Clinics, schools, care homes and shops want the air and surfaces of waiting rooms and lobbies treated with hypochlorous acid water, without staff standing by. We sell hygiene equipment to them from a catalogue and need a floor-standing misting tower. It starts by timer, puts out a fine cold mist above people's heads, and leaves no stale liquid where the mist is made. Staff also draw the same liquid by hand to fill spray bottles.

The liquid is weakly acid and gives off a little chlorine, which attacks common metals and some plastics. The tower stands indoors on a hard floor and is moved now and then by two people. Cleaners with ordinary tools must be able to reach and wash everything that holds liquid. If the tower leans, runs dry or leaks inside, it must stop by itself, and leaked liquid must never reach parts at mains voltage. It is a middle-priced product: buyers compare it with others, but expect it to look finished and to be repairable.

| Need | Target or limit |
|---|---|
| Yearly volume | 300 |
| Height | at most 1,900 mm |
| Floor area | at most 550 mm wide, 700 mm deep |
| Mass without liquid | at most 35 kg |
| Liquid carried | 240 N |
| Any one filled container | at most 15 kg |
| Mist | at least 0.4 L/h |
| Unattended run | at least 12 h |
| Height at which mist leaves | at least 1.5 m |
| Liquid left where mist is made, after a run | at most 5 mL |
| Supply | 100 V mains, earthed, 75 W, cord with IEC 60320 C13 connector |
| Sideways push at 1.5 m without tipping | one fifth of the tower's own weight |

The designer's answer:

## What the brief fixes

The mist must leave above 1.5 m, while 24 kg of liquid needs a home that staff can reach. The 15 kg limit splits that liquid into two cans of 12 L: one feeds the machine, and the other has a tap for spray bottles. At 75 W there is no room for heat: boiling 0.4 L/h takes 0.4 × 2.6 MJ / 3,600 s = 289 W.

## Where the liquid sits and where it turns to mist

| Choice | Option | Outcome |
|---|---|---|
| Liquid | cans at 1.5 m | centre of mass near 1.0 m, tips sideways at about 12°; every refill is a high lift |
| | **cans on the base** | centre near 0.36 m when full, about 32° |
| Atomiser | low, with a mist duct up the column | mist wets the long duct and runs back; the duct needs washing |
| | **in a head at the top** | short mist path; liquid must be pumped up |
| Mist | boiling | 289 W |
| | **two piezo discs** | 2 × 24 W, cold |
| Lift | one-way pump and drain valve | two wetted devices |
| | **reversible peristaltic pump** | fills and empties; its pinched tube is the valve |

Two cans side by side take 402 mm, so the base is 480 mm wide. It is 600 mm deep, with the column 350 mm behind the front edge.

## A push that weight cannot answer

The feet stand 222 mm either side of centre. A push at 1.5 m therefore tips the tower at 222 / 1,500 = 0.148 of its weight, whatever it weighs. Even a 550 mm base gives only 0.171, so no base within the limit reaches 0.2. Ballast does not help either, and a 10 mm plate would bring the mass to about 40 kg. I keep 5 mm and add two M10 anchor holes for places where people pass. Steel pads under them end 2 mm above the floor, so the free tower stands on its rubber feet. People pass in every waiting room and lobby, so each tower comes with two M10 anchors in its box and is bolted down wherever it stands; a move then costs two new holes in the floor, and the buyer must say whether sites allow them.

Anchored, a 57 N push puts 86 N m into the column's foot. Over bolts 60 mm apart that is 717 N on each of two M8. By the column's front wall a 3 mm foot flange carries it at about 180 MPa, under S235's yield of 235 MPa; the column's 1.2 mm sheet would see over 1,100 MPa. A push from behind loads the flange at the open rear, which has yet to be worked out.

## Keeping 40 mm of liquid over the discs

At 1.65 MHz the wavelength is 0.9 mm, so a beam from a 6 mm electrode radius is narrowest at 6 × 6 / 0.9 = 40 mm. Float switches stop filling at 40 mm, refill at 36 and cut the discs at 32. A standpipe overflows at 48.

The bath's floor falls 6° and 3° to a feed spigot whose mouth lies 1 mm below the lowest point, so reversing the pump empties it. A roof over the discs throws coarse drops back. Fan air sweeps the fine mist up a 45 mm riser to a 120 × 12 mm slot.

## Pump and blower

| Axis | Needed | Available |
|---|---|---|
| Pump, 100 rpm | 1.5 mL/turn against 1.4 m of water: 0.003 N m, plus squeezing the tube | 0.3 N m rated, 0.9 peak |
| Blower, 3,000 rpm | airflow to be found by test | 0.008 N m |

The pump's 150 mL/min fills the 0.5 L bath in under four minutes. Both are bought units with their own bearings. The pump stands on rubber buffers behind a clear hatch, and its cassette is changed whole with its tube.

## A wet bay over a dry bay

A catch tank fills the column's section with its rim 484 mm above the floor. The hose entry (512 mm), pump (680 mm) and every hose inside the column lie above it; the inlet, supply and mains wires lie below. A squeezed sponge band turns water on the walls into the tank, which holds about 0.66 L, more than a full bath. Only a sheathed 24 V cable passes, through a gland.

Hoses run up the right of the column and wires up the left. The harness passes a 24 mm grommet with its plugs on. Pump filling is blocked by tilt or by either leak sensor; the discs also need the dry float up.

## Pieces at 300 a year

| Pieces | Material | Process and what it asks |
|---|---|---|
| Base, foot flange, anchor pads | mild steel S235 | laser cut, pads turned; powder coated after welding |
| Column, cover, back plate, cradle | steel DC01, 1.2 and 1.5 mm | laser and bend; one inside radius, 1.5 mm |
| Pump and supply brackets, drip shield | galvanised DX51D | laser and bend |
| Head shell, drip tray | ABS | vacuum formed: draft, and fits on the outer face or routed |
| Catch tank | ABS V0 | vacuum formed, drilled |
| Bath, lid, droplet shield, air duct, outlet, intake hood | ABS | moulded: sockets, seats and thin walls that call for a tool |
| Spigots, pipes, dock | ABS | turned, sawn, drilled; solvent cemented |
| Nozzle | resin | printed: its passage widens one way and narrows the other, so no core leaves |
| Disc seals; holders | FKM; stainless 304 | moulded; laser cut |
| Sponge seals | EPDM | die cut |
| Heat sinks | aluminium 6063-T6 | sawn profile, outside the wet path |

A mould for a 272 × 455 × 200 mm shell is hard to repay at this volume; a one-sided forming tool is enough. Cans, caps, hoses, push-in fittings, floats, supply and inlet are bought.

## Building and washing it

The column is welded, coated and bolted to the base. Tank, pump and supply go in from behind, in that order. The head is built on its back plate and hung on four M6 studs, then hoses and harness are laid. The bath plugs into its dock, the lid goes on, and the shell and rear cover close it.

For washing, four screws free the shell. They sit 124 mm from centre, outside the 206 mm column, so a driver reaches them. Six thumb screws and one plug free the lid, with floats and blower on it. With the disc leads unplugged, the bath lifts out of two O-ring sockets and goes to a sink. The dock and its cemented pipes follow as one piece: with the mains cord unplugged and the rear cover off, four screws free the dock. It is first pushed back 12 mm, because the overflow elbow's release ring lies only 3 mm behind its grommet and fingers need about 15. The push-in elbows then let go of the pipes, and the dock slides out forwards between the cradle's cheeks. Each of its two passages is a pair of straight bores that meet at a corner, so a brush reaches all of it from the two ends.

## Check against the brief

| Target | Verdict |
|---|---|
| Height | met: 1,698 mm |
| Floor area | met: 480 × 600 mm |
| Mass | met: about 29 kg with empty cans, from the pieces' volumes |
| 240 N carried | met: with all 530 N at mid-span and half the plate's depth working, (530 × 444 / 4) / 1,250 = 47 MPa, against a yield of 235 MPa |
| Container | met: about 12.6 kg |
| Mist rate | to be tested; 0.5 to 0.8 L/h expected |
| 12 h run | to be tested; 12 / 0.8 = 15 h |
| Mist height | met: 1.66 m |
| Liquid left | to be tested; about 0.5 mL expected on each disc |
| 75 W at 100 V | to be tested; 2.6 A × 24 V / 0.85 = 73 W; earthed C13 cord as drawn |
| Push | missed free-standing (42 N against 57 N); met when anchored: 86 / 0.28 = 307 N on an M10 anchor, which holds several kN in concrete |
| Leak clear of mains parts | to be tested with water |
| Stop on lean, dry run or leak | to be tested; the tilt switch opens at 10° |
| Reach and wash all that holds liquid | missed in part: the bath goes to a sink, and so do the lid, once two screws free its blower and this has its own plug (it still shares the floats'), and the dock with its pipes; the hoses can only be flushed |
| Drawing by hand | missed: the tap sits on top of its can, above the liquid, so 12.6 kg must be tipped; it needs a low tap or a hand pump |
| Start by timer | to be tested with the control board's clock |
| Chlorine | to be tested: wetted plastics and seals in the liquid, boards and galvanised brackets in its vapour |
| Finish and repair | pump, blower, supply, boards and discs unscrew; finish to be judged on a sample |
| Volume and price | not shown: tools for six ABS mouldings and the disc seal must be costed over 300 a year |

Weak spots remain:

- The drip tray under the bath holds about 0.3 L against the bath's 0.5 L. If the bath cracks, the control pumps it back as soon as the tray's leak sensor is wet. Pumping off the 0.2 L too much takes 80 s, and a wide crack overfills the tray sooner and wets the 24 V boards. Keeping them dry is missed until the tray also has a drain to the catch tank; its bore, its way past the boards and a mouth high enough to leave the tray's leak sensor wet have to be worked out.
- Cleaners can flush the hoses but not open them. Would the buyer accept flushing and renewal?
- The disc drivers limit themselves to 1 A. With a dead disc, about 22 W stays in the transistor until a 70 °C thermostat opens; this needs a bench test.
- The touch panel is on the sloping underside of the head, so a standing adult must stoop to read it. Moving it to the upright front needs a deeper head.

The model that follows still lacks the tray's drain, a usable tap, the blower's plug and the deeper head, which hold up the tower's release; the hoses and the drilling wait for your answer.

design.py (build123d, millimetres) builds the pieces and their assembly, and ends with product, the parts list, where each made piece names the folder of its shop programs. Its other words: bodies: what moves as one, the first standing still; joins: how the copies of a body hold; joints: a tree, each at 0 in the pose drawn; holds_by: the pair that keeps a setting, or hand, or load; stops: copies that meet at the end of a range; cables: drawn only; order: each copy with the way it comes from, and how far; show: about six seconds of the product at work; comes_out: pulls right out; slack: loose by nature, but captive; carries: the load of its use; yearly: how many are made in a year; spec: the ratings, loads, sizes and flows of such a product; drives: what moves each axis. Part 1 of 3:

FILE: design.py
"""Floor-standing tower that mists hypochlorous acid water from a can on its base."""

from functools import cache
from math import cos, radians, sin, tan

from build123d import *


# Holes for fasteners
CLEAR = {3: 3.4, 4: 4.8, 6: 6.6, 8: 9, 10: 11, 12: 12.5}
DRILL_POINT = 118
CLINCH_HOLE = {3: 4.2, 4: 5.4}
STANDOFF_HOLE, TAPPING_PILOT = {3: 4.2, 4: 7.1}, 2.4
WELD_COLLAR = (10, 1.2)  # wide flange of an M4 capacitor-discharge stud, whose tip is fired onto the unpierced sheet
THIN, THICK, BEND_R = 1.2, 1.5, 1.5  # steel sheet and its inside bend radius

# Stand
BASE_W, BASE_T, BASE_FRONT, BASE_R = 480, 5, 350, 4
BASE_D, ANCHORS, ANCHORS_Y = 600, 280, 10  # with two holes for the M10 floor anchors that come in the tower's box and hold it wherever it stands
FOOT_D, FOOT_H, FOOT_INSET, FOOT_SETBACK = 30, 8, 18, 45
ANCHOR_GAP = 2  # more than the base sags under full cans, and less than the room under the column bolts' heads
ANCHOR_PAD = (36, FOOT_H - ANCHOR_GAP)  # steel under each anchor's hole: the tower stands on its rubber feet until the anchors draw the pads down
DECK = FOOT_H + BASE_T
COLUMN_W = 206
COLUMN_D, COLUMN_L, LIP = 100, 1600, 20
FLANGE_T, FLANGE_GAP, FLANGE_BOLTS, WELD_NUT_PILOT = 3, 0.1, (150, 60), 10.5  # the open channel springs, and is clamped to the flange for welding
COVER_GAP, COVER_SCREWS = 1, (188, 380, 2, 5)
VENT, VENT_GRID, VENT_Z = (40, 4), (50, 10, 3, 4), (150, 330, 1010)  # under the supply, level with its top end, and in the wet bay
HATCH_Z, HATCH_WAY, HATCH, HATCH_T, HATCH_SCREWS = 620, (128, 220), (160, 240), 2, (144, 200)  # to the pump and the catch tank
ENTRY_Z, SPOUT_Z, BULKHEAD = 512, 435, 12
TANK_TOP, TANK_H, TANK_R, TANK_FLOOR_R, TANK_T, TANK_DRAFT = 484, 65, 10, 6, 2.1, 2  # it holds 0.66 l, the full bath 0.5
TANK_FALL, SENSOR_AT = (12, 6), (70, 62)  # its floor falls to the spout from the sides and from behind; the leak sensor lies up the slope, over the spout's whole bore
LEDGE_X, LEDGE_H, LEDGE_LEAN, GLAND_AT = -62, 39, 15, (-80, 50)  # a step in the tank, for the gland of the 24 V cable
BAND_H, BAND_OVER, SPOUT_SEAL = 10, 0.2, (20, BULKHEAD, 5)  # the seals round the tank's rim, onto which the band is stretched, and behind the spout
INLET_Y, INLET_Z, INLET_CUT, INLET_SCREWS = 55, 75, (28, 48), 40  # IEC 60320 C14 module
HEAD_BOLTS, HEAD_BOLTS_Z, GROMMET_ROOM = (140, 250), 1465, 5
LOCK_WASHER = (15, 8.4, 0.8)  # DIN 6798 A for M8
M3_WASHER, M4_WASHER = (6, 3, 0.4), (8, 4, 0.5)  # DIN 6907, serrated: the bore is under the thread's crest, so each stays on its screw; drawn at the shank's size
SLEEVE_D, SLEEVE_BORE, SLEEVE_FLANGE, SLEEVE_HOLE = 7, 4.3, (11, 0.8), 7.8  # steel carries the hatch screws' load past the plastic, which is free to grow
EARTH_AT, BOND_AT = [(-50, 125), (50, 125)], (40, 250)  # earth studs in column and cover
CLIP_Z, LOW_CLIP_Z, DRY_CLIP_Z, FEED_X, WIRE_AT = (790, 990, 1190), 560, 330, 78, (-92, 50)
PUMP_PLUG_AT, SENSOR_PLUG_AT, LID_PLUG_AT = (-72, 715), (-72, 590), (-4, 1612)  # in-line plugs behind the hatch and over the cradle

# Head: its own x runs across, y up and z forward from the column
HEAD_Z, HEAD_W, HEAD_H, HEAD_D = 1243, 272, 455, 200
SHELL_T, SHELL_DRAFT = 3, 1.2  # the mean wall: formed, it is thicker at the rim and thinner at the front, so fits lie on the outer face or are routed
CHIN_AT, CHIN_ANGLE, CHIN_BLEND = 38, 37, 6
BROW_AT, BROW_ANGLE, BROW_BLEND = 130, 43, 10
FACE_BLEND, FACE_INSET = 16, (16, 26, 18)  # the front's edge: its depth, and its width at side, chin and brow
LOW_R, HIGH_R = (16, 23), (28, 50)  # corner radii at the back and at the front
PANEL_W, PANEL_L, PANEL_UP, PANEL_R = 212, 152, 86, (5, 28)
PANEL_T, TAPE_T, TAPE_W, REBATE, PANEL_GAP = 2, 0.5, 12, 0.5, 0.3
WINDOW, WINDOW_R = (120, 80), 8
OUTLET_AT, OUTLET, OUTLET_R = 163, (136, 36), 12
OUTLET_RIM, OUTLET_RIM_T, OUTLET_WALL = 3, 1.5, 2
THROAT, THROAT_R, OUTLET_STEPS, OUTLET_GAP = (128, 26), 9, (6, 16, 26), 0.3
HOOD_AT, HOOD, HOOD_R, HOOD_EDGE, HOOD_T, HOOD_DRAFT = (6, 20), (60, 130, 13), (40, 16), 6, 2, 5
INTAKE_D, INTAKE_AT, INTAKE_GRID = 10, (36, 94), (13, 13, 3, 6)
FILTER_T, FILTER_INSET, FILTER_LIP, FILTER_TAB = 11, 3.5, 3, (20, 30)  # the tab stands out behind the hood
PLATE_INSET, CORD_EYE, CORD_EYE_D = 0.2, (122, 12), 3
BLOCK, BLOCK_Y, BLOCK_SCREW_X, INSERT_HOLE = (28, 16, 20), (40, 400), 124, (5, 10)
BLOCK_SEAT_X, BLOCK_SEAT_R, PILOT_X, PILOT, PILOT_HOLE, LEAD_IN = 133.5, 5, 112, (5, 12), 5.3, 0.5

# Mist chamber: z = 0 is its floor at the discs
CHAMBER_Y, CHAMBER_Z = -120, 1430
ROOM, ROOM_R, WALL, DRAFT = (150, 90, 110), 8, 3, 1
DRAIN_X, DRAIN_Y, SIDE_FALL, FLOOR_R, ROOT_R = 20, 33, 3, 1.5, 0.8  # the floor falls from all four walls to the feed spigot, which empties it
BOSS_DOWN, BOSS_WALL, STANDPIPE_X, STANDPIPE_COLLAR = 12, 2.2, 58, 6
RIM, RIM_R, LID_SCREWS = (190, 132), 8, (87, 116, 3, 2)
FOAM_T, FOAM_GAP, GASKET_W = 6, 4.2, 6  # closed-cell seals: free, squeezed by 30 %, and across
LID_LIP, LID_PLAY, SPACER_D = (2, 7), 0.3, 8
PARTITION_Y, PARTITION_T, PARTITION_GAP, PARTITION_W = 15, 2, 3, 148
GROOVE_RIB, GROOVE_X, GROOVE_PLAY = (42, 1.8, 3), 45, 0.2
MIST_Y, DISC_PITCH = -15, 76
DISC_D, DISC_T, DISC_TILT, DISC_DOWN = 20, 1.3, 6, 3
SEAL_D, SEAL_BORE, SEAL_H = 23, 17.5, 10.6
SEAT_D, SEAT_H, SEAT_LEDGE, SEAT_WALL, SEAT_SCREWS, SEAT_BOSS = 22.8, 9, 2, 2, 32, 7
HOLDER, HOLDER_T = (44, 32), 2
# A disc's beam is narrowest 40 over its face (6 x 6 / 0.9, from its electrode's radius and the wavelength), and there the surface is kept. A lean of 10 degrees takes 11 off the depth at most.
LEVELS, OVERFLOW_LEVEL = (32, 36, 40), 48  # over the discs: the dry, refill and full switches, and the standpipe's top
FLOAT_Y, FLOAT_X, FLOAT_BOSS_D, FLOAT_SWITCH = 31.5, (6, -20, 32), 14, 14  # a float switches when the liquid stands so far over its lower stop
STEM_D, STEM_L, FLOAT_D, FLOAT_H, FLOAT_TRAVEL, STOP_T = 8, 90, 19, 16, 8, 2
STEM_SEAL_T, STEM_SEAL_GAP = 1.5, 1.2
RISER_D, RISER_BORE, RISER_L, SOCKET_PLAY, COLLAR_H = 50, 45, 25, 0.2, 12
SHIELD, SHIELD_TOP, SHIELD_ANGLE, SHIELD_T = (136, 57), 60, 40, 2
NOZZLE_T, NOZZLE_STEM, NOZZLE_WAIST, NOZZLE_KEY, SLOT, SLOT_R = 2, 43, (94, 36, 16), (6, 3), (120, 12), 5
PAD, PAD_R, PAD_T, PAD_GAP = (148, 48), 16, 10, 6.5  # the nozzle's seal, on whose middle the outlet lands, and what is left of it when squeezed
DUCT_X, DUCT_ANGLE, DUCT_L, DUCT_T = -48, 45, 45, 2
DUCT_MOUTH, DUCT_THROAT, DUCT_FLANGE, AIR_PORT = (27, 33), (21, 18), (40, 46, 2.5), (20, 24)
BLOWER_D, BLOWER_H, BLOWER_REACH, BLOWER_MOUTH, BLOWER_EARS = 72, 30, 42, 36, (43, 110)  # 75 x 30 blower
FEED_HOSE, FEED_PIPE, OVERFLOW_PIPE, HOSE_BEND = (6, 4), (8, 5), (15, 12), 25  # outside and bore
FEED_SPIGOT, OVERFLOW_SPIGOT, CEMENT_GAP = (9, 6, 12, 5), (15, 8, 20, 12), 0.05  # shank and its length, the socket that it plugs into, and bore
NOSE_L, NOSE_PLAY, RING_CORD, RING_GLAND, RING_GROOVE, RING_AT = 11, 0.3, 2, 1.6, 2.7, 7  # a spigot's nose, whose O-ring is squeezed by a fifth
DOCK, DOCK_FRONT, DOCK_GAP, DOCK_PLAY, DOCK_SCREWS, DOCK_SCREWS_DOWN = (35, 30), 14, 1, 0.1, 20, 11  # the bar that the bath plugs into
DOCK_LEAD_IN, PIPE_DOWN, PIPE_SOCKET, PIPE_FALL = 1, 20, 10, 1
FEED_REACH, OVERFLOW_REACH, FEED_ARM, OVERFLOW_ARM = 122, 96, (20, 6), (25, 9)  # from the dock to each elbow's corner, and on to its mouths and its stops
BARB_BORE, BARB_L, BARB_GRIP, BARB_RISE, BARB_NOSE, COLLET_GRIP = 2.7, 12, 0.1, 0.3, 4, 0.04
GROMMET_HOLE, BIG_GROMMET_HOLE = 14, 22
HARNESS_GROMMET, HARNESS_AT = (30, 24), (-45, 1410)  # hole and bore: the harness goes through with its plugs on

# Brackets in the head
CRADLE_W, CRADLE_FRONT, CRADLE_BACK, CRADLE_H, CRADLE_LIP = 196, 187, 7, 151, 17
CRADLE_TAB, CRADLE_STUDS = (20, 104), (216, 80)
CHEEK_WINDOW, WIRE_WINDOW, WIRE_WINDOW_Y = (144, 98), (130, 22), -27
TRAY, TRAY_BOWL, TRAY_Y, TRAY_T, TRAY_DRAFT, TRAY_SCREWS = (230, 130), (180, 112, 16), -116, 1.7, 12, (215, 90)
BLOWER_FOOT, BLOWER_FOOT_Y, BLOWER_BOLTS, BLOWER_BOLTS_X, BLOWER_EAR_LAND = 24, (8, 44), 22, -88.5, 10
DESK, DESK_CHEEK, DESK_WINDOW, DESK_ELBOW = (168, 104), 10, (124, 86), (60, 76)  # carries the control board; its arms' upper edge turns at this depth and height
DESK_TAB, DESK_TAB_Y, DESK_STUDS, POST_H = (19, 36), 44, (190, 20), 8
TILT_AT, TILT_SCREWS = (30, 325), 30

# Electronics
BOARD_T, BOARD_R, BOARD_HOLE = 1.6, 3, 3.2
CONTROL, CONTROL_UP, CONTROL_SCREWS, CONTROL_DOWN = (150, 100), 108, (138, 88), 12  # its front lies so far under the chin
LAMP_RING, LAMP_COUNT, LAMP_Y = 30, 7, 6
KEY_AT, KEY_D = [(-48, LAMP_Y), (0, LAMP_Y), (48, LAMP_Y)], 10
PLUGS = {  # JST: ways, pitch, hole, depth, height, and the piece; only the two drivers' leads, which do the same job, can change places
    "VH2": (2, 3.96, 1.7, 8.5, 16, "Power plug"), "XH2": (2, 2.5, 1, 5.8, 10, "Two-way plug"), "XH3": (3, 2.5, 0.95, 5.8, 10, "Three-way plug"),
    "XH4": (4, 2.5, 0.95, 5.8, 10, "Four-way plug"), "XH5": (5, 2.5, 0.95, 5.8, 10, "Five-way plug"), "XH6": (6, 2.5, 0.95, 5.8, 10, "Six-way plug"),
    "PH2": (2, 2, 0.75, 4.5, 8, "Thermostat plug"), "PH3": (3, 2, 0.75, 4.5, 8, "Blower plug")}
CONTROL_SOCKETS = {"J1": (-53, -42, "VH2"), "J2": (-35, -42, "XH5"), "J3": (-19, -42, "PH3"), "J4": (-5, -42, "XH3"), "J5": (10, -42, "XH3"),
                   "J6": (29, -42, "XH6"), "J7": (50, -42, "XH4")}
DRIVER, DRIVER_X, DRIVER_Y, DRIVER_SCREWS, STANDOFF_H = (64, 52), 45, 48, (55, 43), 12
DRIVER_SOCKETS = {"J1": (-13, -20, "XH3"), "J2": (2, -20, "XH2"), "J3": (15, -20, "PH2")}
LEG_Y, LEG_PITCH, LEG_HOLE = 22, 5.45, 1.5  # TO-3P
COUPLER, COUPLER_FOOT = (26, 7), 1.5  # length and height of a mated JST SM pair
SINK, SINK_BASE, SINK_Y, FIN_T, FIN_PITCH, FIN_COUNT = (72, 60, 26), 6, 106, 2.4, 9, 3
SINK_STUDS, SINK_TAPS = 16, 30
SUPPLY, SUPPLY_X, SUPPLY_Z, SUPPLY_SCREWS = (97, 129, 30), -10, 280, 78  # enclosed 100 W supply, in the dry bay under the catch tank
SHELF, SHELF_FOOT, SHELF_STUDS = (100, 150, 14), 20, (70, 172)
ROOF, ROOF_SLOPE = (112, 66), 10

# Pump: its own z runs along the rotor, rearward from the bracket
PUMP_X, PUMP_Z = -25, 680
HAT, HAT_FOOT, HAT_STUDS = (60, 64, 47), 22, (40, 88)
MOUNT_D, MOUNT_H, MOUNT_STUD, MOUNT_TAP = 15, 15, 10, 7
MOTOR_D, MOTOR_L, SHAFT_D, PUMP_FLANGE, PUMP_SCREWS = 37, 54, 6, (54, 54, 3), (44, 42)  # a bought pump with a 37 mm gearmotor
CASSETTE_D, CASSETTE_H, CASSETTE_END, CASSETTE_NECK, PORT_PITCH = 52, 24, 32, 32, 20
ROTOR_D, ROTOR_H, ROTOR_Z, ROLLER_D = 40, 14, 8, 14

# Cans and card
CAN, CAN_R, CAN_SHOULDER, CAN_HEEL, CAN_T = (200, 310, 225), 42, 34, 20, 1.5  # wall
CAN_X, CAN_Y = (-111, 91), -174
FILLER_Y, FILLER_NECK, FILLER_TOP, FILLER_CAP, FILLER_PITCH = 100, 78, 268, (92, 26), 5  # neck and thread
POURER_Y, POURER_NECK, POURER_TOP, POURER_CAP, POURER_PITCH = -118, 38, 250, (46, 24), 4  # neck and thread
HANDLE, HANDLE_Y, HANDLE_TOP = (32, 18), (42, -78), 272
CAP_T, ELBOW_TURN, ELBOW_H, ELBOW_ARM, DIP_L = 4, 45, 10, 12, 218  # dip tube
CARD, CARD_T, CARD_EYE, CARD_AT, CARD_TURN = (148, 210), 0.5, 8, (88, 112, 916), 35  # ISO A5

# Places that follow from the sizes
COLUMN_IN = COLUMN_W / 2 - THIN
TANK = (2 * (COLUMN_IN - FOAM_GAP), COLUMN_D - 2 * (THIN + FOAM_GAP), TANK_H)
HEAD = Location((0, 0, HEAD_Z), (90, 0, 0))
PLATE = HEAD * Pos(0, 0, THICK)
CHIN = Location((0, CHIN_AT * tan(radians(SHELL_DRAFT)), CHIN_AT), (90 - CHIN_ANGLE, 0, 0))
BROW_TOP = HEAD_H - BROW_AT * tan(radians(SHELL_DRAFT))
BROW = Location((0, BROW_TOP - (OUTLET_AT - BROW_AT) * tan(radians(BROW_ANGLE)), OUTLET_AT), (BROW_ANGLE - 90, 0, 0))
SIDE = Location((-HEAD_W / 2, 0, 0), (0, SHELL_DRAFT - 90, 0))
DESK_FACE = CHIN * Pos(0, CONTROL_UP, THICK - POST_H - BOARD_T - CONTROL_DOWN)
CONSOLE = HEAD * DESK_FACE * Pos(0, 0, POST_H - THICK)
CHAMBER = Pos(0, CHAMBER_Y, CHAMBER_Z)
LID_Z = ROOM[2] + FOAM_GAP
FLOAT_BOSS_H = [LID_Z - STEM_SEAL_GAP - STEM_L + STOP_T + FLOAT_SWITCH - (level - DISC_DOWN) for level in LEVELS]
DRAIN = (DRAIN_X, DRAIN_Y, (MIST_Y - DRAIN_Y) * tan(radians(DISC_TILT)))
DOCK_PLACE = CHAMBER * Pos(0, DRAIN_Y, -BOSS_DOWN - DOCK_GAP)
LID = CHAMBER * Pos(0, 0, LID_Z)
LID_TOP = LID * Pos(0, 0, WALL)
RISER = LID * Pos(0, MIST_Y, -RISER_L)
NOZZLE = LID_TOP * Pos(0, MIST_Y, NOZZLE_STEM)
MOUTH = HEAD * BROW * Pos(0, 0, -OUTLET_STEPS[2] - PAD_GAP)
DUCT = LID * Location((DUCT_X, MIST_Y, WALL), (DUCT_ANGLE - 90, 0, 0)) * Pos(0, 0, DUCT_L)
BLOWER = DUCT * Location((-BLOWER_H / 2, BLOWER_MOUTH / 2, FOAM_GAP + BLOWER_REACH), (0, 90, 0))
CRADLE = Pos(0, 0, CHAMBER_Z + ROOM[2] - WALL)
PUMP = Location((PUMP_X, THIN + WELD_COLLAR[1] + MOUNT_H + HAT[2], PUMP_Z), (-90, 0, 0))
POWER = Location((SUPPLY_X, THIN + WELD_COLLAR[1] + SHELF[2], SUPPLY_Z), (-90, 0, 0))
INLET = Plane((-COLUMN_W / 2, INLET_Y, INLET_Z), (0, -1, 0), (-1, 0, 0)).location
COVER = Location((0, COLUMN_D + THIN, DECK), (90, 0, 0))
FRONT = Location((0, THIN, 0), (-90, 0, 0))  # the column's front wall from inside; y points down
TANK_WALL = Location((0, -TANK[1] / 2, 0), (TANK_DRAFT - 90, 0, 0))  # the tank's front wall from its rim; it stands upright against the column
TANK_FLOOR = Location((0, TANK[2] * tan(radians(TANK_DRAFT)) - TANK[1] / 2, -TANK[2]), (TANK_DRAFT + TANK_FALL[1], 0, 0))  # from its lowest point
TANK_FACE = FRONT * Pos(0, -TANK_TOP, FOAM_GAP)
CATCH = TANK_FACE * TANK_WALL.inverse()
CANS = [Pos(x, CAN_Y, DECK) for x in CAN_X]
FILLERS = [can * Pos(0, FILLER_Y, FILLER_TOP) for can in CANS]
POURERS = [can * Pos(0, POURER_Y, POURER_TOP) for can in CANS]
ELBOW = POURERS[0] * Location((0, 0, CAP_T), (0, 0, ELBOW_TURN))
UPRIGHT = (Align.CENTER, Align.CENTER, Align.MIN)
HANGING = (Align.CENTER, Align.CENTER, Align.MAX)


def grid(dx, dy, nx=2, ny=2, centre=(0, 0)):
    return [(centre[0] + (i - (nx - 1) / 2) * dx, centre[1] + (j - (ny - 1) / 2) * dy) for i in range(nx) for j in range(ny)]


def spot(place, x=0, y=0, z=0):
    return (place * Pos(x, y, z)).position


def way(place, x=0, y=0, z=1):
    return spot(place, x, y, z) - spot(place)


def rounded(width, height, radius, plane=Plane.XY, grow=0):
    """A rounded rectangle, larger all round by grow."""
    with BuildSketch(plane) as outline:
        RectangleRounded(width + 2 * grow, height + 2 * grow, radius + grow)
    return outline.sketch


def folded(points, thickness, plane):
    """The section of bent sheet about its middle line."""
    with BuildSketch(plane) as section:
        with BuildLine():
            FilletPolyline(*points, radius=BEND_R + thickness / 2)
        trace(line_width=thickness)
    return section.sketch


def half_section(points):
    """Radius and height of the corners of a round piece."""
    with BuildSketch(Plane.XZ) as section:
        with BuildLine():
            Polyline(*points, close=True)
        make_face()
    return section.sketch


WAYS = [(DRAIN_X, FEED_SPIGOT, FEED_PIPE), (STANDPIPE_X, OVERFLOW_SPIGOT, OVERFLOW_PIPE)]
SPIGOTS = [CHAMBER * Pos(x, DRAIN_Y, -BOSS_DOWN) for x, _, _ in WAYS]
PIPE_MOUTHS = [Location((x, DOCK[0] - DOCK_FRONT, -PIPE_DOWN), (-90 - PIPE_FALL, 0, 0)) for x, _, _ in WAYS]  # on the dock's rear face; z points along the pipe
PIPES = [DOCK_PLACE * mouth for mouth in PIPE_MOUTHS]
HOSE_PORTS = [(spot(at).X, spot(at).Z + spot(at).Y * tan(radians(PIPE_FALL))) for at in PIPES]  # the pipes fall toward the column
DOCK_L = CRADLE_W - 2 * (THICK + DOCK_PLAY)
DOCK_ENDS = [Location((side * DOCK_L / 2, y, -DOCK_SCREWS_DOWN), (0, side * 90, 0)) for side in (-1, 1) for y, _ in grid(DOCK_SCREWS, 0, 2, 1, (DOCK[0] / 2 - DOCK_FRONT, 0))]
GROMMETS = list(zip((GROMMET_HOLE, BIG_GROMMET_HOLE, HARNESS_GROMMET[0]), (*HOSE_PORTS, HARNESS_AT)))
ANCHOR_HOLES = grid(ANCHORS, 0, 2, 1, (0, ANCHORS_Y))
FLANGE_HOLES = grid(*FLANGE_BOLTS)
COVER_HOLES = grid(*COVER_SCREWS, centre=(0, COLUMN_L / 2))
HEAD_STUDS = grid(*HEAD_BOLTS, centre=(0, HEAD_BOLTS_Z - HEAD_Z))
SHELL_SCREWS = [(side * BLOCK_SCREW_X, y) for side in (-1, 1) for y in BLOCK_Y]
TAB_Z = -CRADLE_H / 2
PILOTS = grid(2 * PILOT_X, 0, 2, 1, (0, BLOCK_Y[1]))
HATCH_HOLES = grid(*HATCH_SCREWS, centre=(0, HATCH_Z - DECK))
BLOWER_HOLES = grid(0, BLOWER_BOLTS, 1, 2, (BLOWER_BOLTS_X, sum(BLOWER_FOOT_Y) / 2))
M4_STUDS = grid(*CRADLE_STUDS, centre=(0, spot(CRADLE).Z + TAB_Z - HEAD_Z)) + grid(*DESK_STUDS, centre=(0, DESK_TAB_Y))
DRIVERS = [PLATE * Pos(side * DRIVER_X, DRIVER_Y, STANDOFF_H - THICK) for side in (-1, 1)]
SINKS = [PLATE * Pos(side * DRIVER_X, SINK_Y) for side in (-1, 1)]
M3_STUDS = [at for side in (-1, 1) for at in grid(SINK_STUDS, 0, 2, 1, (side * DRIVER_X, SINK_Y))] + grid(TILT_SCREWS, 0, 2, 1, TILT_AT)
STANDOFFS = [at for side in (-1, 1) for at in grid(*DRIVER_SCREWS, centre=(side * DRIVER_X, DRIVER_Y))]
DISC_SEATS = grid(DISC_PITCH, 0, 2, 1, (0, MIST_Y))
SEAT_HOLES = [at for seat in DISC_SEATS for at in grid(SEAT_SCREWS, 0, 2, 1, seat)]
EARS = [(side * BLOWER_EARS[0] * cos(radians(BLOWER_EARS[1])), side * BLOWER_EARS[0] * sin(radians(BLOWER_EARS[1]))) for side in (1, -1)]


# The stand

def make_base_plate():
    with BuildPart() as plate:
        with BuildSketch():
            with Locations((0, BASE_D / 2 - BASE_FRONT)):
                RectangleRounded(BASE_W, BASE_D, BASE_R)
            with Locations((0, COLUMN_D / 2)), Locations(*FLANGE_HOLES):
                Circle(CLEAR[8] / 2, mode=Mode.SUBTRACT)
            with Locations(*ANCHOR_HOLES):
                Circle(CLEAR[10] / 2, mode=Mode.SUBTRACT)
        extrude(amount=BASE_T)
    return plate.part


def make_anchor_pad():
    """Welded under the base, it takes an anchor's pull straight into the floor."""
    return ring(ANCHOR_PAD[0], CLEAR[10], ANCHOR_PAD[1])


def make_column():
    x, front, back = (COLUMN_W - THIN) / 2, THIN / 2, COLUMN_D - THIN / 2
    lip = COLUMN_W / 2 - LIP
    with BuildPart() as column:
        extrude(folded([(-lip, back), (-x, back), (-x, front), (x, front), (x, back), (lip, back)], THIN, Plane.XY), COLUMN_L, dir=(0, 0, 1))
        with BuildSketch(Plane.XZ.shift_origin((0, 0, -DECK))):
            with Locations((0, ENTRY_Z), (0, SPOUT_Z)):
                Circle(CLEAR[BULKHEAD] / 2)
            with Locations((0, HEAD_Z)), Locations(*HEAD_STUDS):
                Circle(CLEAR[6] / 2)
            for d, at in GROMMETS:
                with Locations(at):
                    Circle(d / 2 + GROMMET_ROOM)
        extrude(amount=-THIN, mode=Mode.SUBTRACT)
        with BuildSketch(Plane.XZ.offset(-COLUMN_D)):
            with Locations(*COVER_HOLES):
                Circle(CLINCH_HOLE[4] / 2)
        extrude(amount=THIN, mode=Mode.SUBTRACT)
        with BuildSketch(Plane.YZ.offset(-COLUMN_W / 2)):
            with Locations((INLET_Y, INLET_Z - DECK)):
                RectangleRounded(*INLET_CUT, 1)
                with GridLocations(INLET_SCREWS, 0, 2, 1):
                    Circle(CLINCH_HOLE[3] / 2)
        extrude(amount=THIN, mode=Mode.SUBTRACT)
    return column.part


def make_foot_flange():
    with BuildPart() as flange:
        extrude(rounded(COLUMN_W, COLUMN_D, BEND_R + THIN + FLANGE_GAP, grow=-THIN - FLANGE_GAP), FLANGE_T)
        with Locations(*FLANGE_HOLES):
            Hole(WELD_NUT_PILOT / 2)
    return flange.part


def make_column_cap():
    with BuildPart() as cap:
        extrude(rounded(COLUMN_W, COLUMN_D, BEND_R + THIN + FLANGE_GAP, grow=-THIN - FLANGE_GAP), THIN)
    return cap.part


def make_rear_cover():
    with BuildPart() as cover:
        with BuildSketch():
            with Locations((0, COLUMN_L / 2)):
                RectangleRounded(COLUMN_W - 2 * (BEND_R + THIN), COLUMN_L - 2 * COVER_GAP, 2)
            with Locations(*COVER_HOLES):
                Circle(CLEAR[4] / 2, mode=Mode.SUBTRACT)
            with Locations(*[(0, z - DECK) for z in VENT_Z]), GridLocations(*VENT_GRID):
                SlotOverall(*VENT, mode=Mode.SUBTRACT)
            with Locations((0, HATCH_Z - DECK)):
                RectangleRounded(*HATCH_WAY, 10, mode=Mode.SUBTRACT)
            with Locations(*HATCH_HOLES):
                Circle(CLINCH_HOLE[4] / 2, mode=Mode.SUBTRACT)
        extrude(amount=THIN)
    return cover.part


def make_pump_hatch():
    with BuildPart() as hatch:
        extrude(rounded(*HATCH, 8), HATCH_T)
        with Locations(*grid(*HATCH_SCREWS)):
            Hole(SLEEVE_HOLE / 2)
    return hatch.part


def tank_section(wall):
    """Across the tank: a V down to the spout, and the ledge at its left."""
    fall, lean, far = tan(radians(TANK_FALL[0])), tan(radians(LEDGE_LEAN)), COLUMN_W / 2
    foot = (LEDGE_X + LEDGE_H * lean) / (1 - fall * lean)
    with BuildSketch(Plane(TANK_FLOOR * Rot(90, 0, 0))) as section:
        Polygon((-far, LEDGE_H), (LEDGE_X, LEDGE_H), (foot, -foot * fall), (0, 0), (far, far * fall), (far, 2 * TANK_H), (-far, 2 * TANK_H), align=None)
        fillet([v for v in section.vertices() if abs(v.X) < far - 1], 2 * TANK_FLOOR_R - 3)
        if wall:
            offset(amount=-wall, kind=Kind.INTERSECTION)
    return section.sketch


def tank_body(wall=0):
    with BuildPart() as body:
        extrude(rounded(*TANK[:2], TANK_R, grow=-wall / cos(radians(TANK_DRAFT))), -TANK_H - 1, taper=TANK_DRAFT)
        extrude(tank_section(wall), COLUMN_D, both=True, mode=Mode.INTERSECT)
        floor = [face for face in body.faces() if face.normal_at().Z < -0.1]
        edges = [edge for face in floor for edge in face.edges()]
        fillet([edge for edge in edges if sum(edge.is_same(other) for other in edges) == 1], TANK_FLOOR_R - wall)
    return body.part


TANK_BORES = [TANK_WALL * Pos(0, TANK_TOP - SPOUT_Z), TANK_FLOOR * Pos(*GLAND_AT, LEDGE_H)]  # for the spout and the gland; z points into the tank


def make_catch_tank():
    """It fills the column's section as the floor of the wet bay, with every hose over it and all that carries mains under it."""
    with BuildPart() as tank:
        add(tank_body())
        add(tank_body(TANK_T), mode=Mode.SUBTRACT)
        with Locations(*TANK_BORES):
            Cylinder(CLEAR[BULKHEAD] / 2, 3 * TANK_T, mode=Mode.SUBTRACT)
    return tank.part


def make_tank_band():
    """Squeezed between the tank's rim and the column's three walls, lips and cover, it turns what runs down them into the tank."""
    with BuildPart() as band:
        with BuildSketch() as outline:
            RectangleRounded(2 * (COLUMN_IN + BAND_OVER), COLUMN_D - 2 * (THIN - BAND_OVER), BEND_R + BAND_OVER)
            Rectangle(COLUMN_W - 2 * LIP, COLUMN_D / 2 + BAND_OVER, align=(Align.CENTER, Align.MIN))
            fillet([v for v in outline.vertices() if abs(v.X) < COLUMN_W / 2 - LIP + 1], 0.5)
        extrude(amount=BAND_H)
        extrude(rounded(*TANK[:2], TANK_R, grow=FOAM_GAP + BAND_OVER - FOAM_T), BAND_H, mode=Mode.SUBTRACT)
    return band.part


def hat_section(width, height, foot):
    """A top hat whose crown's outer face is z = 0."""
    y, top, sole = (width - THICK) / 2, -THICK / 2, THICK / 2 - height
    return folded([(-width / 2 - foot, sole), (-y, sole), (-y, top), (y, top), (y, sole), (width / 2 + foot, sole)], THICK, Plane.YZ)


def make_pump_bracket():
    with BuildPart() as bracket:
        extrude(hat_section(HAT[1], HAT[2], HAT_FOOT), HAT[0] / 2, both=True)
        Hole(MOTOR_D / 2 + 0.25)
        with Locations(*grid(*PUMP_SCREWS)):
            Hole(CLINCH_HOLE[3] / 2, depth=THICK)
        with Locations(*grid(*HAT_STUDS)):
            Hole(CLEAR[4] / 2)
    return bracket.part


def make_supply_bracket():
    with BuildPart() as bracket:
        extrude(hat_section(SHELF[1], SHELF[2], SHELF_FOOT), SHELF[0] / 2, both=True)
        with GridLocations(0, SUPPLY_SCREWS, 1, 2):
            Hole(CLEAR[3] / 2)
        with Locations(*grid(*SHELF_STUDS)):
            Hole(CLEAR[4] / 2)
    return bracket.part


def make_drip_shield():
    ridge, reach = -SHELF_FOOT, ROOF[1]
    eave = (ridge + reach * sin(radians(ROOF_SLOPE)), THICK / 2 + reach * cos(radians(ROOF_SLOPE)))
    with BuildPart() as shield:
        extrude(folded([(SHELF_FOOT / 2 - 2, THICK / 2), (ridge, THICK / 2), eave], THICK, Plane.YZ), ROOF[0] / 2, both=True)
        with GridLocations(SHELF_STUDS[0], 0, 2, 1):
            Hole(CLEAR[4] / 2, depth=THICK)
    return shield.part


# The head's skin

def head_row(depth, wall):
    """Depth, half width, bottom, top and the two corner radii of the head's outline, wall inside the skin."""
    draft, chin, brow = (radians(a) for a in (SHELL_DRAFT, CHIN_ANGLE, BROW_ANGLE))
    side = depth * tan(draft) + wall / cos(draft)
    low = max(side, CHIN_AT * tan(draft) + (depth - CHIN_AT) * tan(chin) + wall / cos(chin))
    high = min(HEAD_H - side, BROW_TOP - (depth - BROW_AT) * tan(brow) - wall / cos(brow))
    radii = [back + (front - back) * max(depth - start, 0) / (HEAD_D - start) - wall for (back, front), start in ((LOW_R, CHIN_AT), (HIGH_R, BROW_AT))]
    return depth, HEAD_W / 2 - side, low, high, *radii


def head_outline(depth, half, low, high, low_r, high_r):
    with BuildSketch(Plane.XY.offset(depth)) as outline:
        with Locations((0, (low + high) / 2)):
            Rectangle(2 * half, high - low)
        fillet(outline.vertices().group_by(Axis.Y)[0], low_r)
        fillet(outline.vertices().group_by(Axis.Y)[-1], high_r)
    return outline.sketch


def blend(first, corner, last):
    """Rows on a curve that rounds the corner between two straight runs."""
    return [[(1 - t) ** 2 * a + 2 * t * (1 - t) * b + t * t * c for a, b, c in zip(first, corner, last)] for t in (0, 0.25, 0.5, 0.75, 1)]


@cache
def head_body(wall=0, start=0):
    """The head as a solid: flat runs and the blends at chin, brow and front."""
    blends = []
    for at, angle, reach in ((CHIN_AT, CHIN_ANGLE, CHIN_BLEND), (BROW_AT, BROW_ANGLE, BROW_BLEND)):
        shift = wall * (1 / cos(radians(angle)) - 1) / (tan(radians(angle)) - tan(radians(SHELL_DRAFT)))
        blends.append(blend(*(head_row(at - shift + k * (reach - shift), wall) for k in (-1, 0, 1))))
    depth, half, low, high, low_r, high_r = corner = head_row(HEAD_D - wall, wall)
    side, chin, brow = FACE_INSET[0] - wall, FACE_INSET[1] - wall / 2, FACE_INSET[2] - wall / 2
    blends.append(blend(head_row(HEAD_D - FACE_BLEND, wall), corner, (depth, half - side, low + chin, high - brow, low_r - side, high_r - side)))
    with BuildPart() as body:
        last = head_row(start, wall)
        for rows in blends:
            loft([head_outline(*last), head_outline(*rows[0])], ruled=True)
            loft([head_outline(*row) for row in rows])
            last = rows[-1]
    return body.part


def panel_outline(grow=0, plane=Plane.XY):
    with BuildSketch(plane) as outline:
        Rectangle(PANEL_W + 2 * grow, PANEL_L + 2 * grow)
        fillet(outline.vertices().group_by(Axis.Y)[0], max(PANEL_R[0] + grow, 2))
        fillet(outline.vertices().group_by(Axis.Y)[-1], PANEL_R[1] + grow)
    return outline.sketch


def block_seats(plane=Plane.XY):
    """Lands for the blocks, routed into the side walls from the rim."""
    with BuildSketch(plane) as seats:
        with Locations(*[(0, y) for y in BLOCK_Y]):
            RectangleRounded(2 * BLOCK_SEAT_X, BLOCK[1] + 2 * BLOCK_SEAT_R + 1, BLOCK_SEAT_R)
    return seats.sketch


def make_head_shell():
    """Its rim is routed flat and closes on the back plate's face."""
    with BuildPart() as shell:
        add(head_body(0, THICK))
        add(head_body(SHELL_T, -1), mode=Mode.SUBTRACT)
        extrude(block_seats(), THICK + BLOCK[2] + 1, mode=Mode.SUBTRACT)
        extrude(panel_outline(PANEL_GAP, Plane(CHIN * Pos(0, PANEL_UP, -REBATE))), 2 * REBATE, mode=Mode.SUBTRACT)
        extrude(rounded(*WINDOW, WINDOW_R, Plane(CHIN * Pos(0, CONTROL_UP))), 2 * SHELL_T, both=True, mode=Mode.SUBTRACT)
        extrude(rounded(*OUTLET, OUTLET_R, Plane(BROW), OUTLET_GAP), 2 * SHELL_T, both=True, mode=Mode.SUBTRACT)
        with BuildSketch(Plane(SIDE)):
            with Locations(INTAKE_AT), GridLocations(*INTAKE_GRID):
                Circle(INTAKE_D / 2)
        extrude(amount=2 * SHELL_T, both=True, mode=Mode.SUBTRACT)
    return shell.part


def make_black_panel():
    with BuildPart() as panel:
        extrude(panel_outline(), PANEL_T)
    return panel.part


def make_panel_tape():
    with BuildPart() as tape:
        extrude(panel_outline(-1), TAPE_T)
        extrude(panel_outline(-1 - TAPE_W), TAPE_T, mode=Mode.SUBTRACT)
    return tape.part


def outlet_funnel(wall):
    """The outlet's outside, or with a wall its passage; z = 0 is the brow."""
    band, cone, tail = OUTLET_STEPS
    lean, top = tan(radians(DRAFT)), OUTLET_RIM_T if wall else 0
    rings = [rounded(*OUTLET, OUTLET_R, Plane.XY.offset(top), top * lean - wall),
             rounded(*OUTLET, OUTLET_R, Plane.XY.offset(wall / 2 - band), (wall / 2 - band) * lean - wall),
             rounded(*THROAT, THROAT_R, Plane.XY.offset(wall / 2 - cone), OUTLET_WALL - wall + (tail - cone + wall / 2) * lean),
             rounded(*THROAT, THROAT_R, Plane.XY.offset(-tail), OUTLET_WALL - wall)]
    with BuildPart() as funnel:
        loft(rings, ruled=True)
    return funnel.part


def make_outlet():
    with BuildPart() as outlet:
        extrude(rounded(*OUTLET, OUTLET_R, grow=OUTLET_RIM), OUTLET_RIM_T)
        fillet(outlet.edges().group_by(Axis.Z)[-1], 1)
        add(outlet_funnel(0))
        add(outlet_funnel(OUTLET_WALL), mode=Mode.SUBTRACT)
    return outlet.part


def hood_outline(inset, behind):
    with BuildSketch() as outline:
        with Locations((-behind, inset)):
            Rectangle(HOOD[0] + behind - inset, HOOD[1] - 2 * inset, align=(Align.MIN, Align.MIN))
        fillet(outline.vertices().group_by(Axis.X)[-1].sort_by(Axis.Y)[0], HOOD_R[0] - inset)
        fillet(outline.vertices().group_by(Axis.X)[-1].sort_by(Axis.Y)[-1], HOOD_R[1] - inset)
    return outline.sketch


def hood_body(wall):
    """The intake's blister, running on past its open rear edge."""
    with BuildPart() as body:
        extrude(hood_outline(wall, 20), HOOD[2] - wall, taper=HOOD_DRAFT)
        fillet([e for e in body.faces().sort_by(Axis.Z)[-1].edges() if e.center().X > -15], HOOD_EDGE - wall)
    return body.part


HOOD_EDGE_PLANE = Plane.YZ.rotated((0, HOOD_DRAFT, 0))


def make_intake_hood():
    with BuildPart() as hood:
        add(hood_body(0))
        add(hood_body(HOOD_T), mode=Mode.SUBTRACT)
        lip = (HOOD[1] - FILTER_TAB[1]) / 2 - 3 * HOOD_EDGE
        with Locations((0, HOOD[1] / 2, HOOD[2] - HOOD_T)), GridLocations(0, HOOD[1] - 4 * HOOD_EDGE - lip, 1, 2):  # lips that keep the filter in, beside its tab
            Box(2 * FILTER_LIP - 1, lip, FILTER_LIP, align=HANGING)
        split(bisect_by=HOOD_EDGE_PLANE)
    return hood.part


def make_air_filter():
    with BuildPart() as pad:
        with BuildSketch() as outline:
            add(hood_outline(FILTER_INSET, 0.5 - FILTER_LIP))
            with Locations((-FILTER_TAB[0], HOOD[1] / 2)):
                Rectangle(2 * FILTER_TAB[0], FILTER_TAB[1], align=(Align.MIN, Align.CENTER))
            fillet(outline.vertices().group_by(Axis.X)[0], HOOD_EDGE)
        extrude(amount=FILTER_T)
    return pad.part


def make_back_plate():
    _, *outline = head_row(THICK, PLATE_INSET)
    holes = [(6, HEAD_STUDS), (4, M4_STUDS), (3, M3_STUDS), (STANDOFF_HOLE[3], STANDOFFS), (CLEAR[4], SHELL_SCREWS), (PILOT[0], PILOTS), (CORD_EYE_D, [CORD_EYE])]
    with BuildPart() as plate:
        extrude(head_outline(0, *outline), THICK)
        for d, places in holes + [(d, [(x, z - HEAD_Z)]) for d, (x, z) in GROMMETS]:
            with Locations(*places):
                Hole(d / 2)
    return plate.part


BLOCK_END = BLOCK_SEAT_X - BLOCK_SCREW_X


def make_shell_block():
    """The upper two hang the shell on the back plate's pilot pins while its screws go in."""
    with BuildPart() as block:
        with Locations((BLOCK_END, 0, 0)):
            Box(*BLOCK, align=(Align.MAX, Align.CENTER, Align.MIN))
        Cylinder(INSERT_HOLE[0] / 2, INSERT_HOLE[1], align=UPRIGHT, mode=Mode.SUBTRACT)
        with Locations(Location((PILOT_X - BLOCK_SCREW_X, 0, 0), (180, 0, 0))):
            CounterSinkHole(PILOT_HOLE / 2, PILOT_HOLE / 2 + 2 * LEAD_IN, counter_sink_angle=90)
    return block.part


def make_console_bracket():
    """A frame under the control board, on two arms from the back plate; no wire goes to the shell."""
    x, top, half = (DESK[0] - THICK) / 2, -THICK / 2, DESK[1] / 2
    low, high = DESK_TAB_Y - DESK_TAB[1] / 2, DESK_TAB_Y + DESK_TAB[1] / 2
    edge = [spot(DESK_FACE, 0, y, -DESK_CHEEK) for y in (-half, half)]
    with BuildPart() as bracket:
        extrude(folded([(-x, -DESK_CHEEK), (-x, top), (x, top), (x, -DESK_CHEEK)], THICK, Plane(DESK_FACE * Rot(90, 0, 0))), half, both=True)
        for side in (-1, 1):
            with BuildSketch(Plane.YZ.offset(side * x)):
                Polygon((high, CRADLE_BACK), DESK_ELBOW[::-1], *[(at.Y, at.Z) for at in edge[::-1]], (low, CRADLE_BACK), align=None)
            extrude(amount=THICK / 2, both=True)
            tab = [(side * x, CRADLE_BACK), (side * x, 1.5 * THICK), (side * (DESK[0] / 2 + DESK_TAB[0]), 1.5 * THICK)]
            extrude(folded(tab, THICK, Plane.XZ.offset(-DESK_TAB_Y)), DESK_TAB[1] / 2, both=True)
        extrude(rounded(DESK_WINDOW[0], 2 * DESK_WINDOW[1], 6, Plane(DESK_FACE * Pos(0, -half))), -THICK, mode=Mode.SUBTRACT)
        with Locations(DESK_FACE), Locations(*grid(*CONTROL_SCREWS)):
            Hole(STANDOFF_HOLE[3] / 2, depth=THICK)
        with Locations((0, DESK_TAB_Y, 2 * THICK)), Locations(*grid(*DESK_STUDS)):
            Hole(CLEAR[4] / 2, depth=THICK)
    return bracket.part


def make_card():
    with BuildPart() as card:
        with BuildSketch():
            with Locations((-CARD_EYE, CARD_EYE)):
                RectangleRounded(*CARD, 3, align=(Align.MIN, Align.MAX))
            Circle(2, mode=Mode.SUBTRACT)
        extrude(amount=CARD_T)
    return card.part


# The cans, bought with their caps

def can_body(wall):
    with BuildPart() as body:
        extrude(rounded(*CAN[:2], CAN_R, Plane.XY.offset(wall), -wall), CAN[2] - 2 * wall)
        fillet(body.edges().group_by(Axis.Z)[-1], CAN_SHOULDER - wall)
        fillet(body.edges().group_by(Axis.Z)[0], CAN_HEEL - wall)
        for y, d, top in ((FILLER_Y, FILLER_NECK, FILLER_TOP), (POURER_Y, POURER_NECK, POURER_TOP)):
            with Locations((0, y, top)):
                Cylinder(d / 2 - 3 * wall, top - CAN[2] + CAN_SHOULDER, align=HANGING)
    return body.part


def make_can():
    bar, foot = HANDLE_TOP - HANDLE[1] / 2, CAN[2] - CAN_T
    with BuildPart() as can:
        add(can_body(0))
        with BuildLine(Plane.YZ) as arch:
            FilletPolyline((HANDLE_Y[0], foot), (HANDLE_Y[0], bar), (HANDLE_Y[1], bar), (HANDLE_Y[1], foot), radius=HANDLE[1])
        sweep(rounded(*HANDLE, 7, Plane(origin=(0, HANDLE_Y[0], foot))), arch.line)
        add(can_body(CAN_T), mode=Mode.SUBTRACT)
    return can.part


def cap_body(size, neck, ribs):
    """A ribbed screw cap; z = 0 rests on the neck."""
    d, height = size
    with BuildPart() as cap:
        with Locations((0, 0, CAP_T)):
            Cylinder(d / 2, height, align=HANGING)
        fillet(cap.edges().group_by(Axis.Z)[-1], 3)
        with PolarLocations(d / 2 + 1, ribs):
            Cylinder(2.2, height, align=HANGING, mode=Mode.SUBTRACT)
        Cylinder(neck / 2, height, align=HANGING, mode=Mode.SUBTRACT)
    return cap.part


def make_filler_cap():
    with BuildPart() as cap:
        add(cap_body(FILLER_CAP, FILLER_NECK, 24))
        revolve(half_section([(14, CAP_T), (16, 1.5), (29, 1.5), (31, CAP_T)]), mode=Mode.SUBTRACT)
    return cap.part


def make_pickup_cap():
    with BuildPart() as cap:
        add(cap_body(POURER_CAP, POURER_NECK, 16))
        Hole(5)
        with Locations((0, -12)):
            Hole(0.75)  # vent
    return cap.part


def make_tap_cap():
    with BuildPart() as cap:
        add(cap_body(POURER_CAP, POURER_NECK, 16))
        with Locations((0, 0, CAP_T)):
            Cylinder(9, 14, align=UPRIGHT)
        with Locations(Location((0, 0, CAP_T + 7), (90, 0, 0))):
            Cylinder(5.5, 20, align=UPRIGHT)
            Cylinder(3.5, 20, align=UPRIGHT, mode=Mode.SUBTRACT)
        Hole(6)
    return cap.part


def make_tap_lever():
    with BuildPart() as lever:
        Cylinder(6, CAP_T + 20, align=UPRIGHT)
        with BuildSketch(Plane.XY.offset(CAP_T + 15)):
            with Locations((12, 0)):
                SlotOverall(38, 12)
        extrude(amount=6)
        Cylinder(3.5, CAP_T + 11, align=UPRIGHT, mode=Mode.SUBTRACT)
        with Locations(Location((0, 0, CAP_T + 7), (0, 90, 0))):
            Cylinder(3, 7, align=UPRIGHT, mode=Mode.SUBTRACT)
    return lever.part



def chamber_body(grow, top):
    """The bath on its four sloping floors, larger all round by grow."""
    with BuildPart() as body:
        extrude(rounded(*ROOM[:2], ROOM_R, Plane.XY.offset(-BOSS_DOWN), -FLOOR_R), top + BOSS_DOWN + 1, taper=-DRAFT)
        for slope in ((-DISC_TILT, 0, 0), (DISC_TILT, 0, 0), (0, -SIDE_FALL, 0), (0, SIDE_FALL, 0)):
            split(bisect_by=Plane(Location(DRAIN, slope)).offset(FLOOR_R))
        offset(amount=FLOOR_R + grow, kind=Kind.ARC)
        split(bisect_by=Plane.XY.offset(top), keep=Keep.BOTTOM)
    return body.part


SLOPE, SEAT_END = Rot(-DISC_TILT, 0, 0), -SEAT_LEDGE - SEAT_H


def seal_pocket():
    """Its roof slopes like the floor, and clocks the seal."""
    with BuildPart() as pocket:
        with Locations((0, 0, SEAT_END)):
            Cone(SEAT_D / 2 + 0.2, SEAT_D / 2 - 0.05, SEAT_H + SEAT_LEDGE, align=UPRIGHT)
        split(bisect_by=Plane(Pos(0, 0, -SEAT_LEDGE) * SLOPE), keep=Keep.BOTTOM)
        fillet(pocket.faces().sort_by(Axis.Z)[-1].edges(), 0.3)
    return pocket.part


def disc_well():
    with BuildPart() as well:
        with Locations(Pos(0, 0, -SEAT_LEDGE) * SLOPE):
            Cone(SEAL_BORE / 2, SEAL_BORE / 2 + SEAT_LEDGE / 2, 2 * SEAT_LEDGE, align=UPRIGHT)
    return well.part

def floor_bosses():
    """Under the floor: for the discs' seals, their holders' screws and the spigots."""
    with BuildPart() as bosses:
        with Locations(*[(x, y, SEAT_END) for x, y in DISC_SEATS]):
            Cone(SEAT_D / 2 + SEAT_WALL, SEAT_D / 2 + SEAT_WALL + 0.25, -SEAT_END, align=UPRIGHT)
        with Locations(*[(x, y, SEAT_END) for x, y in SEAT_HOLES]):
            Cone(SEAT_BOSS / 2, SEAT_BOSS / 2 + 0.25, -SEAT_END, align=UPRIGHT)
        for x, (shank, *_), _ in WAYS:
            with Locations((x, DRAIN_Y, -BOSS_DOWN)):
                Cone(shank / 2 + BOSS_WALL, shank / 2 + BOSS_WALL + 0.25, BOSS_DOWN, align=UPRIGHT)
    return bosses.part


def standpipe_collar():
    r = OVERFLOW_SPIGOT[0] / 2 + BOSS_WALL
    with BuildPart() as collar:
        with Locations((STANDPIPE_X, DRAIN_Y, DRAIN[2])):
            Cone(r, r - 0.2, STANDPIPE_COLLAR - DRAIN[2], align=UPRIGHT)
    return collar.part


def roots(piece, z):
    """Where a wall meets the underside of its flange."""
    return piece.faces().filter_by(Axis.Z).sort_by(lambda face: abs(face.center().Z - z))[0].inner_wires()[0].edges()


def make_mist_chamber():
    """It hangs by its rim, and with the lid off it lifts straight out of the dock, discs and all."""
    with BuildPart() as chamber:
        add(chamber_body(WALL, ROOM[2]))
        extrude(rounded(*RIM, RIM_R, Plane.XY.offset(ROOM[2])), -WALL)
        fillet(roots(chamber, ROOM[2] - WALL), ROOT_R)
        add(floor_bosses())
        fillet(chamber.edges(Select.NEW), ROOT_R)
        with Locations(*[(x, y, SEAT_END) for x, y in SEAT_HOLES]):
            Cylinder(TAPPING_PILOT / 2, SEAT_H, align=UPRIGHT, mode=Mode.SUBTRACT)
        add(chamber_body(0, ROOM[2] + 1), mode=Mode.SUBTRACT)
        add(standpipe_collar())
        with Locations(*DISC_SEATS):
            add(seal_pocket(), mode=Mode.SUBTRACT)
            add(disc_well(), mode=Mode.SUBTRACT)
        for x, (shank, *_), _ in WAYS:
            with Locations((x, DRAIN_Y, STANDPIPE_COLLAR)):
                Hole(shank / 2 + CEMENT_GAP)
        with Locations(*[(x, y, ROOM[2]) for x, y in grid(*LID_SCREWS)]):
            Cylinder(CLEAR[4] / 2, WALL, align=HANGING, mode=Mode.SUBTRACT)
    return chamber.part


def chamber_mouth(plane=Plane.XY, grow=0):
    return rounded(*ROOM[:2], ROOM_R, plane, (ROOM[2] + BOSS_DOWN) * tan(radians(DRAFT)) + grow)


def make_chamber_lid():
    lip_t, lip_h = LID_LIP
    with BuildPart() as lid:
        extrude(chamber_mouth(grow=-LID_PLAY), -lip_h, taper=DRAFT)
        extrude(chamber_mouth(grow=-LID_PLAY - lip_t), -lip_h, taper=-DRAFT, mode=Mode.SUBTRACT)
        extrude(rounded(*RIM, RIM_R), WALL)
        with Locations((0, PARTITION_Y)), GridLocations(2 * GROOVE_X, PARTITION_T + GROOVE_PLAY + GROOVE_RIB[1], 2, 2):  # grooves for the wave partition
            Box(*GROOVE_RIB, align=HANGING)
        with Locations(*BLOWER_HOLES):
            Cylinder(CLEAR[3] / 2, WALL, align=UPRIGHT, mode=Mode.SUBTRACT)
        with Locations(*grid(*LID_SCREWS)):  # stops that set the gasket's squeeze
            Cylinder(SPACER_D / 2, FOAM_GAP, align=HANGING)
            Cylinder(CLEAR[4] / 2, 2 * FOAM_GAP, mode=Mode.SUBTRACT)
        for x, height in zip(FLOAT_X, FLOAT_BOSS_H):
            with Locations((x, FLOAT_Y)):
                Cone(FLOAT_BOSS_D / 2, FLOAT_BOSS_D / 2 + 0.2, height, align=HANGING)
                Cone(STEM_D / 2 + 0.35, STEM_D / 2 + 0.2, height, align=HANGING, mode=Mode.SUBTRACT)
                Cylinder(STEM_D / 2 + 0.2, WALL, align=UPRIGHT, mode=Mode.SUBTRACT)
        with Locations((0, MIST_Y, WALL), Location((0, MIST_Y, 0), (180, 0, 0))):  # nozzle and riser stop on the lid between their sockets
            Cone(RISER_D / 2 + 2.4, RISER_D / 2 + 2.2, COLLAR_H, align=UPRIGHT)
            Cone(RISER_D / 2 + CEMENT_GAP, RISER_D / 2 + SOCKET_PLAY, COLLAR_H, align=UPRIGHT, mode=Mode.SUBTRACT)
        with Locations((0, MIST_Y)):
            Cylinder(RISER_BORE / 2, WALL, align=UPRIGHT, mode=Mode.SUBTRACT)
        with Locations((RISER_D / 2, MIST_Y, WALL + COLLAR_H)):  # notch for the nozzle's key
            Box(NOZZLE_KEY[0] + 2, NOZZLE_KEY[0] + SOCKET_PLAY, NOZZLE_KEY[1], align=HANGING, mode=Mode.SUBTRACT)
        with Locations((DUCT_X, MIST_Y)):
            Box(*AIR_PORT, WALL, align=UPRIGHT, mode=Mode.SUBTRACT)
            with Locations((0, 0, WALL)), GridLocations(DUCT_THROAT[0] + 2 * DUCT_T + 4, 0, 2, 1):  # ribs that place the duct
                Box(1.6, AIR_PORT[1], 2, align=UPRIGHT)
    return lid.part


def make_wave_partition():
    """It keeps the waves from the floats and the droplet shield from turning."""
    with BuildPart() as partition:
        with BuildSketch() as outline:
            Rectangle(PARTITION_W, LID_Z - PARTITION_GAP, align=(Align.CENTER, Align.MAX))
            fillet(outline.vertices().group_by(Axis.Y)[0], 4)
        extrude(amount=PARTITION_T)
    return partition.part


def make_lid_gasket():
    """A band round the lid's lip, inside the screws."""
    with BuildPart() as gasket:
        extrude(chamber_mouth(grow=LID_PLAY + GASKET_W), FOAM_T)
        extrude(chamber_mouth(grow=LID_PLAY), FOAM_T, mode=Mode.SUBTRACT)
    return gasket.part


def shield_section(drop, thickness):
    """The roof over the discs: a flat top and two wings."""
    slope = radians(SHIELD_ANGLE)
    top, tip = SHIELD_TOP / 2, SHIELD[0] / 2
    under = [(top, 0), (tip, -(tip - top) * tan(slope))]
    over = [(tip, under[1][1] + thickness / cos(slope)), (top + thickness * tan(slope / 2), thickness)] if thickness else [(tip + drop, under[1][1]), (tip + drop, -drop)]
    with BuildSketch(Plane.XZ) as section:
        with BuildLine():
            Polyline(*under, *over, *[(-x, z) for x, z in (under + over)[::-1]], close=True)
        make_face()
    return section.sketch


def make_droplet_shield():
    with BuildPart() as shield:
        extrude(shield_section(0, SHIELD_T), SHIELD[1] / 2, both=True)
        with Locations((0, 0, SHIELD_T)):
            Cone(RISER_D / 2 + 2.4, RISER_D / 2 + 2.2, COLLAR_H - SHIELD_T, align=UPRIGHT)
            Cone(RISER_D / 2 + CEMENT_GAP, RISER_D / 2 + SOCKET_PLAY, COLLAR_H - SHIELD_T, align=UPRIGHT, mode=Mode.SUBTRACT)
        Cylinder(RISER_BORE / 2, SHIELD_T, align=UPRIGHT, mode=Mode.SUBTRACT)
    return shield.part


def make_riser():
    with BuildPart() as riser:
        Cylinder(RISER_D / 2, RISER_L, align=UPRIGHT)
        Hole(RISER_BORE / 2)
    return riser.part


def nozzle_body(grow):
    """The passage from the round riser to the slot, larger all round by grow."""
    mouth = NOZZLE.inverse() * MOUTH
    waist = Location((0, mouth.position.Y / 5, mouth.position.Z / 2), (BROW_ANGLE / 2, 0, 0))
    size = RISER_BORE + 1
    with BuildPart() as body:
        loft([rounded(size + 1, size + 1, size / 2, grow=grow), rounded(*NOZZLE_WAIST, Plane(waist), grow),
              rounded(*SLOT, SLOT_R, Plane(Location(mouth.position, (BROW_ANGLE, 0, 0))), grow)])
    return body.part, Plane(Location(mouth.position, (BROW_ANGLE, 0, 0)))


def make_nozzle():
    outside, mouth = nozzle_body(NOZZLE_T)
    with BuildPart() as nozzle:
        add(outside)
        with Locations((0, 0, NOZZLE_T)):
            Cylinder(RISER_D / 2 + NOZZLE_T + 1, 2 * NOZZLE_T, align=HANGING)
        Cylinder(RISER_D / 2 - CEMENT_GAP, NOZZLE_STEM, align=HANGING)
        with Locations((RISER_D / 2, 0, COLLAR_H - NOZZLE_KEY[1] - NOZZLE_STEM + 0.5)):
            Box(2 * NOZZLE_T + 1, NOZZLE_KEY[0], 2 * NOZZLE_KEY[1], align=UPRIGHT)
        extrude(rounded(*PAD, PAD_R, mouth), -NOZZLE_T)
        add(nozzle_body(0)[0], mode=Mode.SUBTRACT)
        Cylinder(RISER_BORE / 2, NOZZLE_STEM, align=HANGING, mode=Mode.SUBTRACT)
        chamfer(nozzle.faces().sort_by(Axis.Z)[0].outer_wire().edges(), LEAD_IN)
    return nozzle.part


def make_nozzle_seal():
    """The outlet's tail presses 3.5 into it as the shell closes, 4 or more from either edge of the band."""
    with BuildPart() as seal:
        extrude(rounded(*PAD, PAD_R), PAD_T)
        extrude(rounded(*SLOT, SLOT_R), PAD_T, mode=Mode.SUBTRACT)
    return seal.part


def duct_body(grow):
    """The tapering air way, run on past its slanted foot; z = 0 faces the blower."""
    past = 1.5
    end = [mouth + (throat - mouth) * past for mouth, throat in zip(DUCT_MOUTH, DUCT_THROAT)]
    with BuildPart() as body:
        loft([rounded(*DUCT_MOUTH, 2, grow=grow), rounded(*end, 2, Plane.XY.offset(-DUCT_L * past), grow)], ruled=True)
    return body.part


DUCT_FOOT = Plane(Location((0, 0, -DUCT_L), (90 - DUCT_ANGLE, 0, 0)))


def make_air_duct():
    with BuildPart() as duct:
        add(duct_body(DUCT_T))
        extrude(rounded(*DUCT_FLANGE[:2], 4), -DUCT_FLANGE[2])
        fillet(roots(duct, -DUCT_FLANGE[2]), ROOT_R)
        add(duct_body(0), mode=Mode.SUBTRACT)
        split(bisect_by=DUCT_FOOT)
    return duct.part


def make_duct_seal():
    with BuildPart() as seal:
        extrude(rounded(*DUCT_FLANGE[:2], 4), FOAM_T)
        extrude(rounded(*DUCT_MOUTH, 2), FOAM_T, mode=Mode.SUBTRACT)
    return seal.part


SQUEEZE = (SEAL_H - SEAT_H) / 2
DISC_IN_SEAL = Pos(0, 0, SEAT_LEDGE - DISC_DOWN - SQUEEZE) * SLOPE


def make_disc_seal():
    with BuildPart() as seal:
        Cylinder(SEAL_D / 2, 2 * SEAL_H)
        split(bisect_by=Plane(SLOPE), keep=Keep.BOTTOM)
        Hole(SEAL_BORE / 2)
        with Locations(DISC_IN_SEAL):
            Cylinder(DISC_D / 2, DISC_T, align=HANGING, mode=Mode.SUBTRACT)
    return seal.part


def make_disc_holder():
    with BuildPart() as holder:
        with BuildSketch():
            SlotOverall(*HOLDER)
            Circle(SEAL_BORE / 2 - 1, mode=Mode.SUBTRACT)
            with GridLocations(SEAT_SCREWS, 0, 2, 1):
                Circle(CLEAR[3] / 2, mode=Mode.SUBTRACT)
        extrude(amount=HOLDER_T)
    return holder.part


def barb(start=0):
    """Radius and height along a barb for the feed hose, from its root to its tip."""
    r, tip = FEED_HOSE[1] / 2 + BARB_GRIP, start + BARB_L
    return [(r, start), (r, tip - BARB_NOSE - 1.5), (r + BARB_RISE, tip - BARB_NOSE), (r - BARB_RISE, tip)]


def bored(outline, bore):
    """A round piece from its outline, with a bore right through."""
    with BuildPart() as piece:
        revolve(half_section([(0, outline[0][1]), *outline, (0, outline[-1][1])]))
        Hole(bore / 2)
    return piece.part
